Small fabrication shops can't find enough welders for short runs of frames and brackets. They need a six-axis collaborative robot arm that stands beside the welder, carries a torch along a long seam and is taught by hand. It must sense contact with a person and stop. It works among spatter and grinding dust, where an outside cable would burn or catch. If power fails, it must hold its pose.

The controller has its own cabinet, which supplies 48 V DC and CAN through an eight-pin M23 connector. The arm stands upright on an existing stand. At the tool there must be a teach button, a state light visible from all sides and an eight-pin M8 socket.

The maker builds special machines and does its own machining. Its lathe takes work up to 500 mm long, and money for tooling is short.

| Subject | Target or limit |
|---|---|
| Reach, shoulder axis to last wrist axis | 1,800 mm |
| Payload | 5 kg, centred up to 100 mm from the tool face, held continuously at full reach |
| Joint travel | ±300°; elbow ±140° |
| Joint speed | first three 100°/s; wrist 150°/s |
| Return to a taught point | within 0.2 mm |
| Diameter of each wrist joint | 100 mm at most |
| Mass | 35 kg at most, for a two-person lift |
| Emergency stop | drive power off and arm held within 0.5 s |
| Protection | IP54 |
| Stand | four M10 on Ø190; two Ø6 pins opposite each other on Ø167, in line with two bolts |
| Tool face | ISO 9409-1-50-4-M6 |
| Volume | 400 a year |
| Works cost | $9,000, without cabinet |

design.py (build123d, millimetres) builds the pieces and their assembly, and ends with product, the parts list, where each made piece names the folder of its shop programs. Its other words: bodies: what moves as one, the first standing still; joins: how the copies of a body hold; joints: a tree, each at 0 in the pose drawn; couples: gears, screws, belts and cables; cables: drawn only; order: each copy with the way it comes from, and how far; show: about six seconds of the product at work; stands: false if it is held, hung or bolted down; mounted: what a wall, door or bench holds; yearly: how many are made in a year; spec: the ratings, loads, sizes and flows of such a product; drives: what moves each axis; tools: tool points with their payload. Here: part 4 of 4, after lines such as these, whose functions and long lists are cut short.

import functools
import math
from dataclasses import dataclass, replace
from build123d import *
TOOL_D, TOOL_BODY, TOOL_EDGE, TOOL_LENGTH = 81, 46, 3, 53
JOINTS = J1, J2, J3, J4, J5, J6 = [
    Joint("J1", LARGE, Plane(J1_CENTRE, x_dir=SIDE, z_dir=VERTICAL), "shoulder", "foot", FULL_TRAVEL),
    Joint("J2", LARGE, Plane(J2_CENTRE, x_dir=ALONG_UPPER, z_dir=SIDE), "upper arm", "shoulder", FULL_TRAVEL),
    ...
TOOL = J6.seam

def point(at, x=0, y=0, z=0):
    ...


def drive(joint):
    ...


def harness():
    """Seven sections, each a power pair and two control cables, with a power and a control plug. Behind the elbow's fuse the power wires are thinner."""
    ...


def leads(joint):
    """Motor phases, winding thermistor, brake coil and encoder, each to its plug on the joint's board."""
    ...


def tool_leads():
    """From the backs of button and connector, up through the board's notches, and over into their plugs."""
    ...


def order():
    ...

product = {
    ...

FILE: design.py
    # Stretched out with its payload the arm asks 249 N m of J2, 99 of J3 and 10 of J4; with the 5 kg centred 100 off the flange, as it is rated, 253, 104 and 13.
    #   The brakes hold 387, 169 and 30 before the gears' own friction: each is under its gear's peak torque, which a stronger one at J2 would pass.
    #   The controller keeps the links off the floor, the stand and each other, the tool end 25 off the forearm, and the tool under 1.5 m/s.
    #   A safety-rated travel limit in the cabinet opens both safety rails by itself.
    "drives": [drive(joint) for joint in JOINTS],
    "tools": [{"on": "Tool flange-1", "at": point(TOOL, z=-TOOL_LENGTH), "payload_kg": 5}],
    # Rails: four, all of 48 V, from the cabinet through the inlet connector and on from board to board.
    #   Motor bus, on the red and black wires: 15 A by the cabinet's breaker, 25 A peak; a fuse of 7 A on the elbow's board guards the wrist, one of 1 A the tool board.
    #   Safety rail A, in the yellow cable, 0.5 A: the only supply of the brake coils; it also enables the 12 V, 0.05 A that each board makes for its gate drivers.
    #   Safety rail B, in the green cable, 0.1 A: the only supply of that 12 V; it also holds a transistor in series with each brake coil.
    #   Standby rail, in the yellow cable, 0.15 A: each board makes 3.3 V, 0.15 A from it for logic and encoders, which so count their turns through a stop.
    #   Control return, in the yellow cable, through a resettable fuse of 0.5 A where each section arrives at its board: with a power plug out, the boards behind it keep their ground and report it.
    #   The tool board makes 24 V, 0.5 A from the motor bus, for the tool connector and the lamps. The cabinet fuses the three small rails at 1 A and holds the braking shunt.
    # Stop: the two-channel emergency stop has the drives brake, and after 0.3 s at most opens both safety rails and the motor bus by hardware. Without either safety rail no
    #   transistor can be switched on and every brake closes, whatever the firmware does or the motors feed back into the bus. At each start the cabinet raises
    #   A and B one at a time and reads both back, as each board does; a rail that is live while its relay is open shows a cross short, and bars the start.
    # Freeing a person: a hold-to-run button on the cabinet gives all rails from its battery, the motor bus limited to 3 A. The joint that is chosen takes up its load (26 W at J2)
    #   before its brake opens, and then yields to the hand at 50 mm/s at most. A brake can open only while its bridge is enabled, which at rest shorts the windings:
    #   at 0.4 N m per root watt they alone let the stretched and loaded arm sink at under 0.2 m/s. Letting go, or overspeed, drops both safety rails.
    # Earth: the arm holds extra-low voltage only. The foot is earthed by its screw and the inlet's shell; a torch is insulated from the tool flange.
    # Motors: the three-phase bridge of their joint's board, by the blue, brown and orange leads; 20 A, and 31 A for a second (J1, J2), 11 and 19 A (J3), both on two contacts
    #   of 23 A; 2 and 5 A on one of 8.5 A (J4 to J6). Thermistors in the winding, by the white lead, and at the bridge turn the current down.
    # Brakes: that board's brake switch, by the two red leads; a Zener diode lets them close fast. Encoders: its serial input, by the grey ribbon.
    # Teach button and tool connector: inputs and outputs of the tool board, by the grey leads. There is no fan.
    # All boards talk on the CAN pair in the green cable; their transceivers stand 60 V on it, and a TVS array of 54 V behind each control socket takes static discharges.
    # Each harness section is 50 longer than drawn; the slack lies between its two ties, shares the twist and lets a seam open
    # Each lead to a drive board is 20 longer than drawn, so that the board lifts; the bridge's wall and the brake's cover shut all that turns off from it
    "cables": [*harness(), *[lead for joint in JOINTS for lead in leads(joint)], *tool_leads()],
    # Harness plugs are listed with their joint; they and all ties go on once the finished harness section is threaded, plug first
    "order": order(),
    "show": [
        {"move": {"J1": -35, "J2": 30, "J3": 15, "J4": 25, "J5": 15, "J6": 90}, "seconds": 1.4},
        {"move": {"J1": -35, "J2": 45, "J3": 25, "J4": 50, "J5": 35, "J6": 180}, "seconds": 0.8},
        {"move": {"J1": 25, "J2": 45, "J3": 25, "J4": 50, "J5": -5, "J6": -190}, "seconds": 2.2, "steady": True},
        {"move": {"J1": 0, "J2": 0, "J3": 0, "J4": 0, "J5": 0, "J6": 0}, "seconds": 1.6},
    ],
    "stands": False,
    "mounted": ["Foot-1"],  # by the stand's four M10 bolts and two pins
    "spec": {
        "grams": 27000,
        "volts": 48, "ip": 54,
        "mates": [["Tool flange-1", "PCD 50"], ["Foot-1", "PCD 190"]],
    },
}
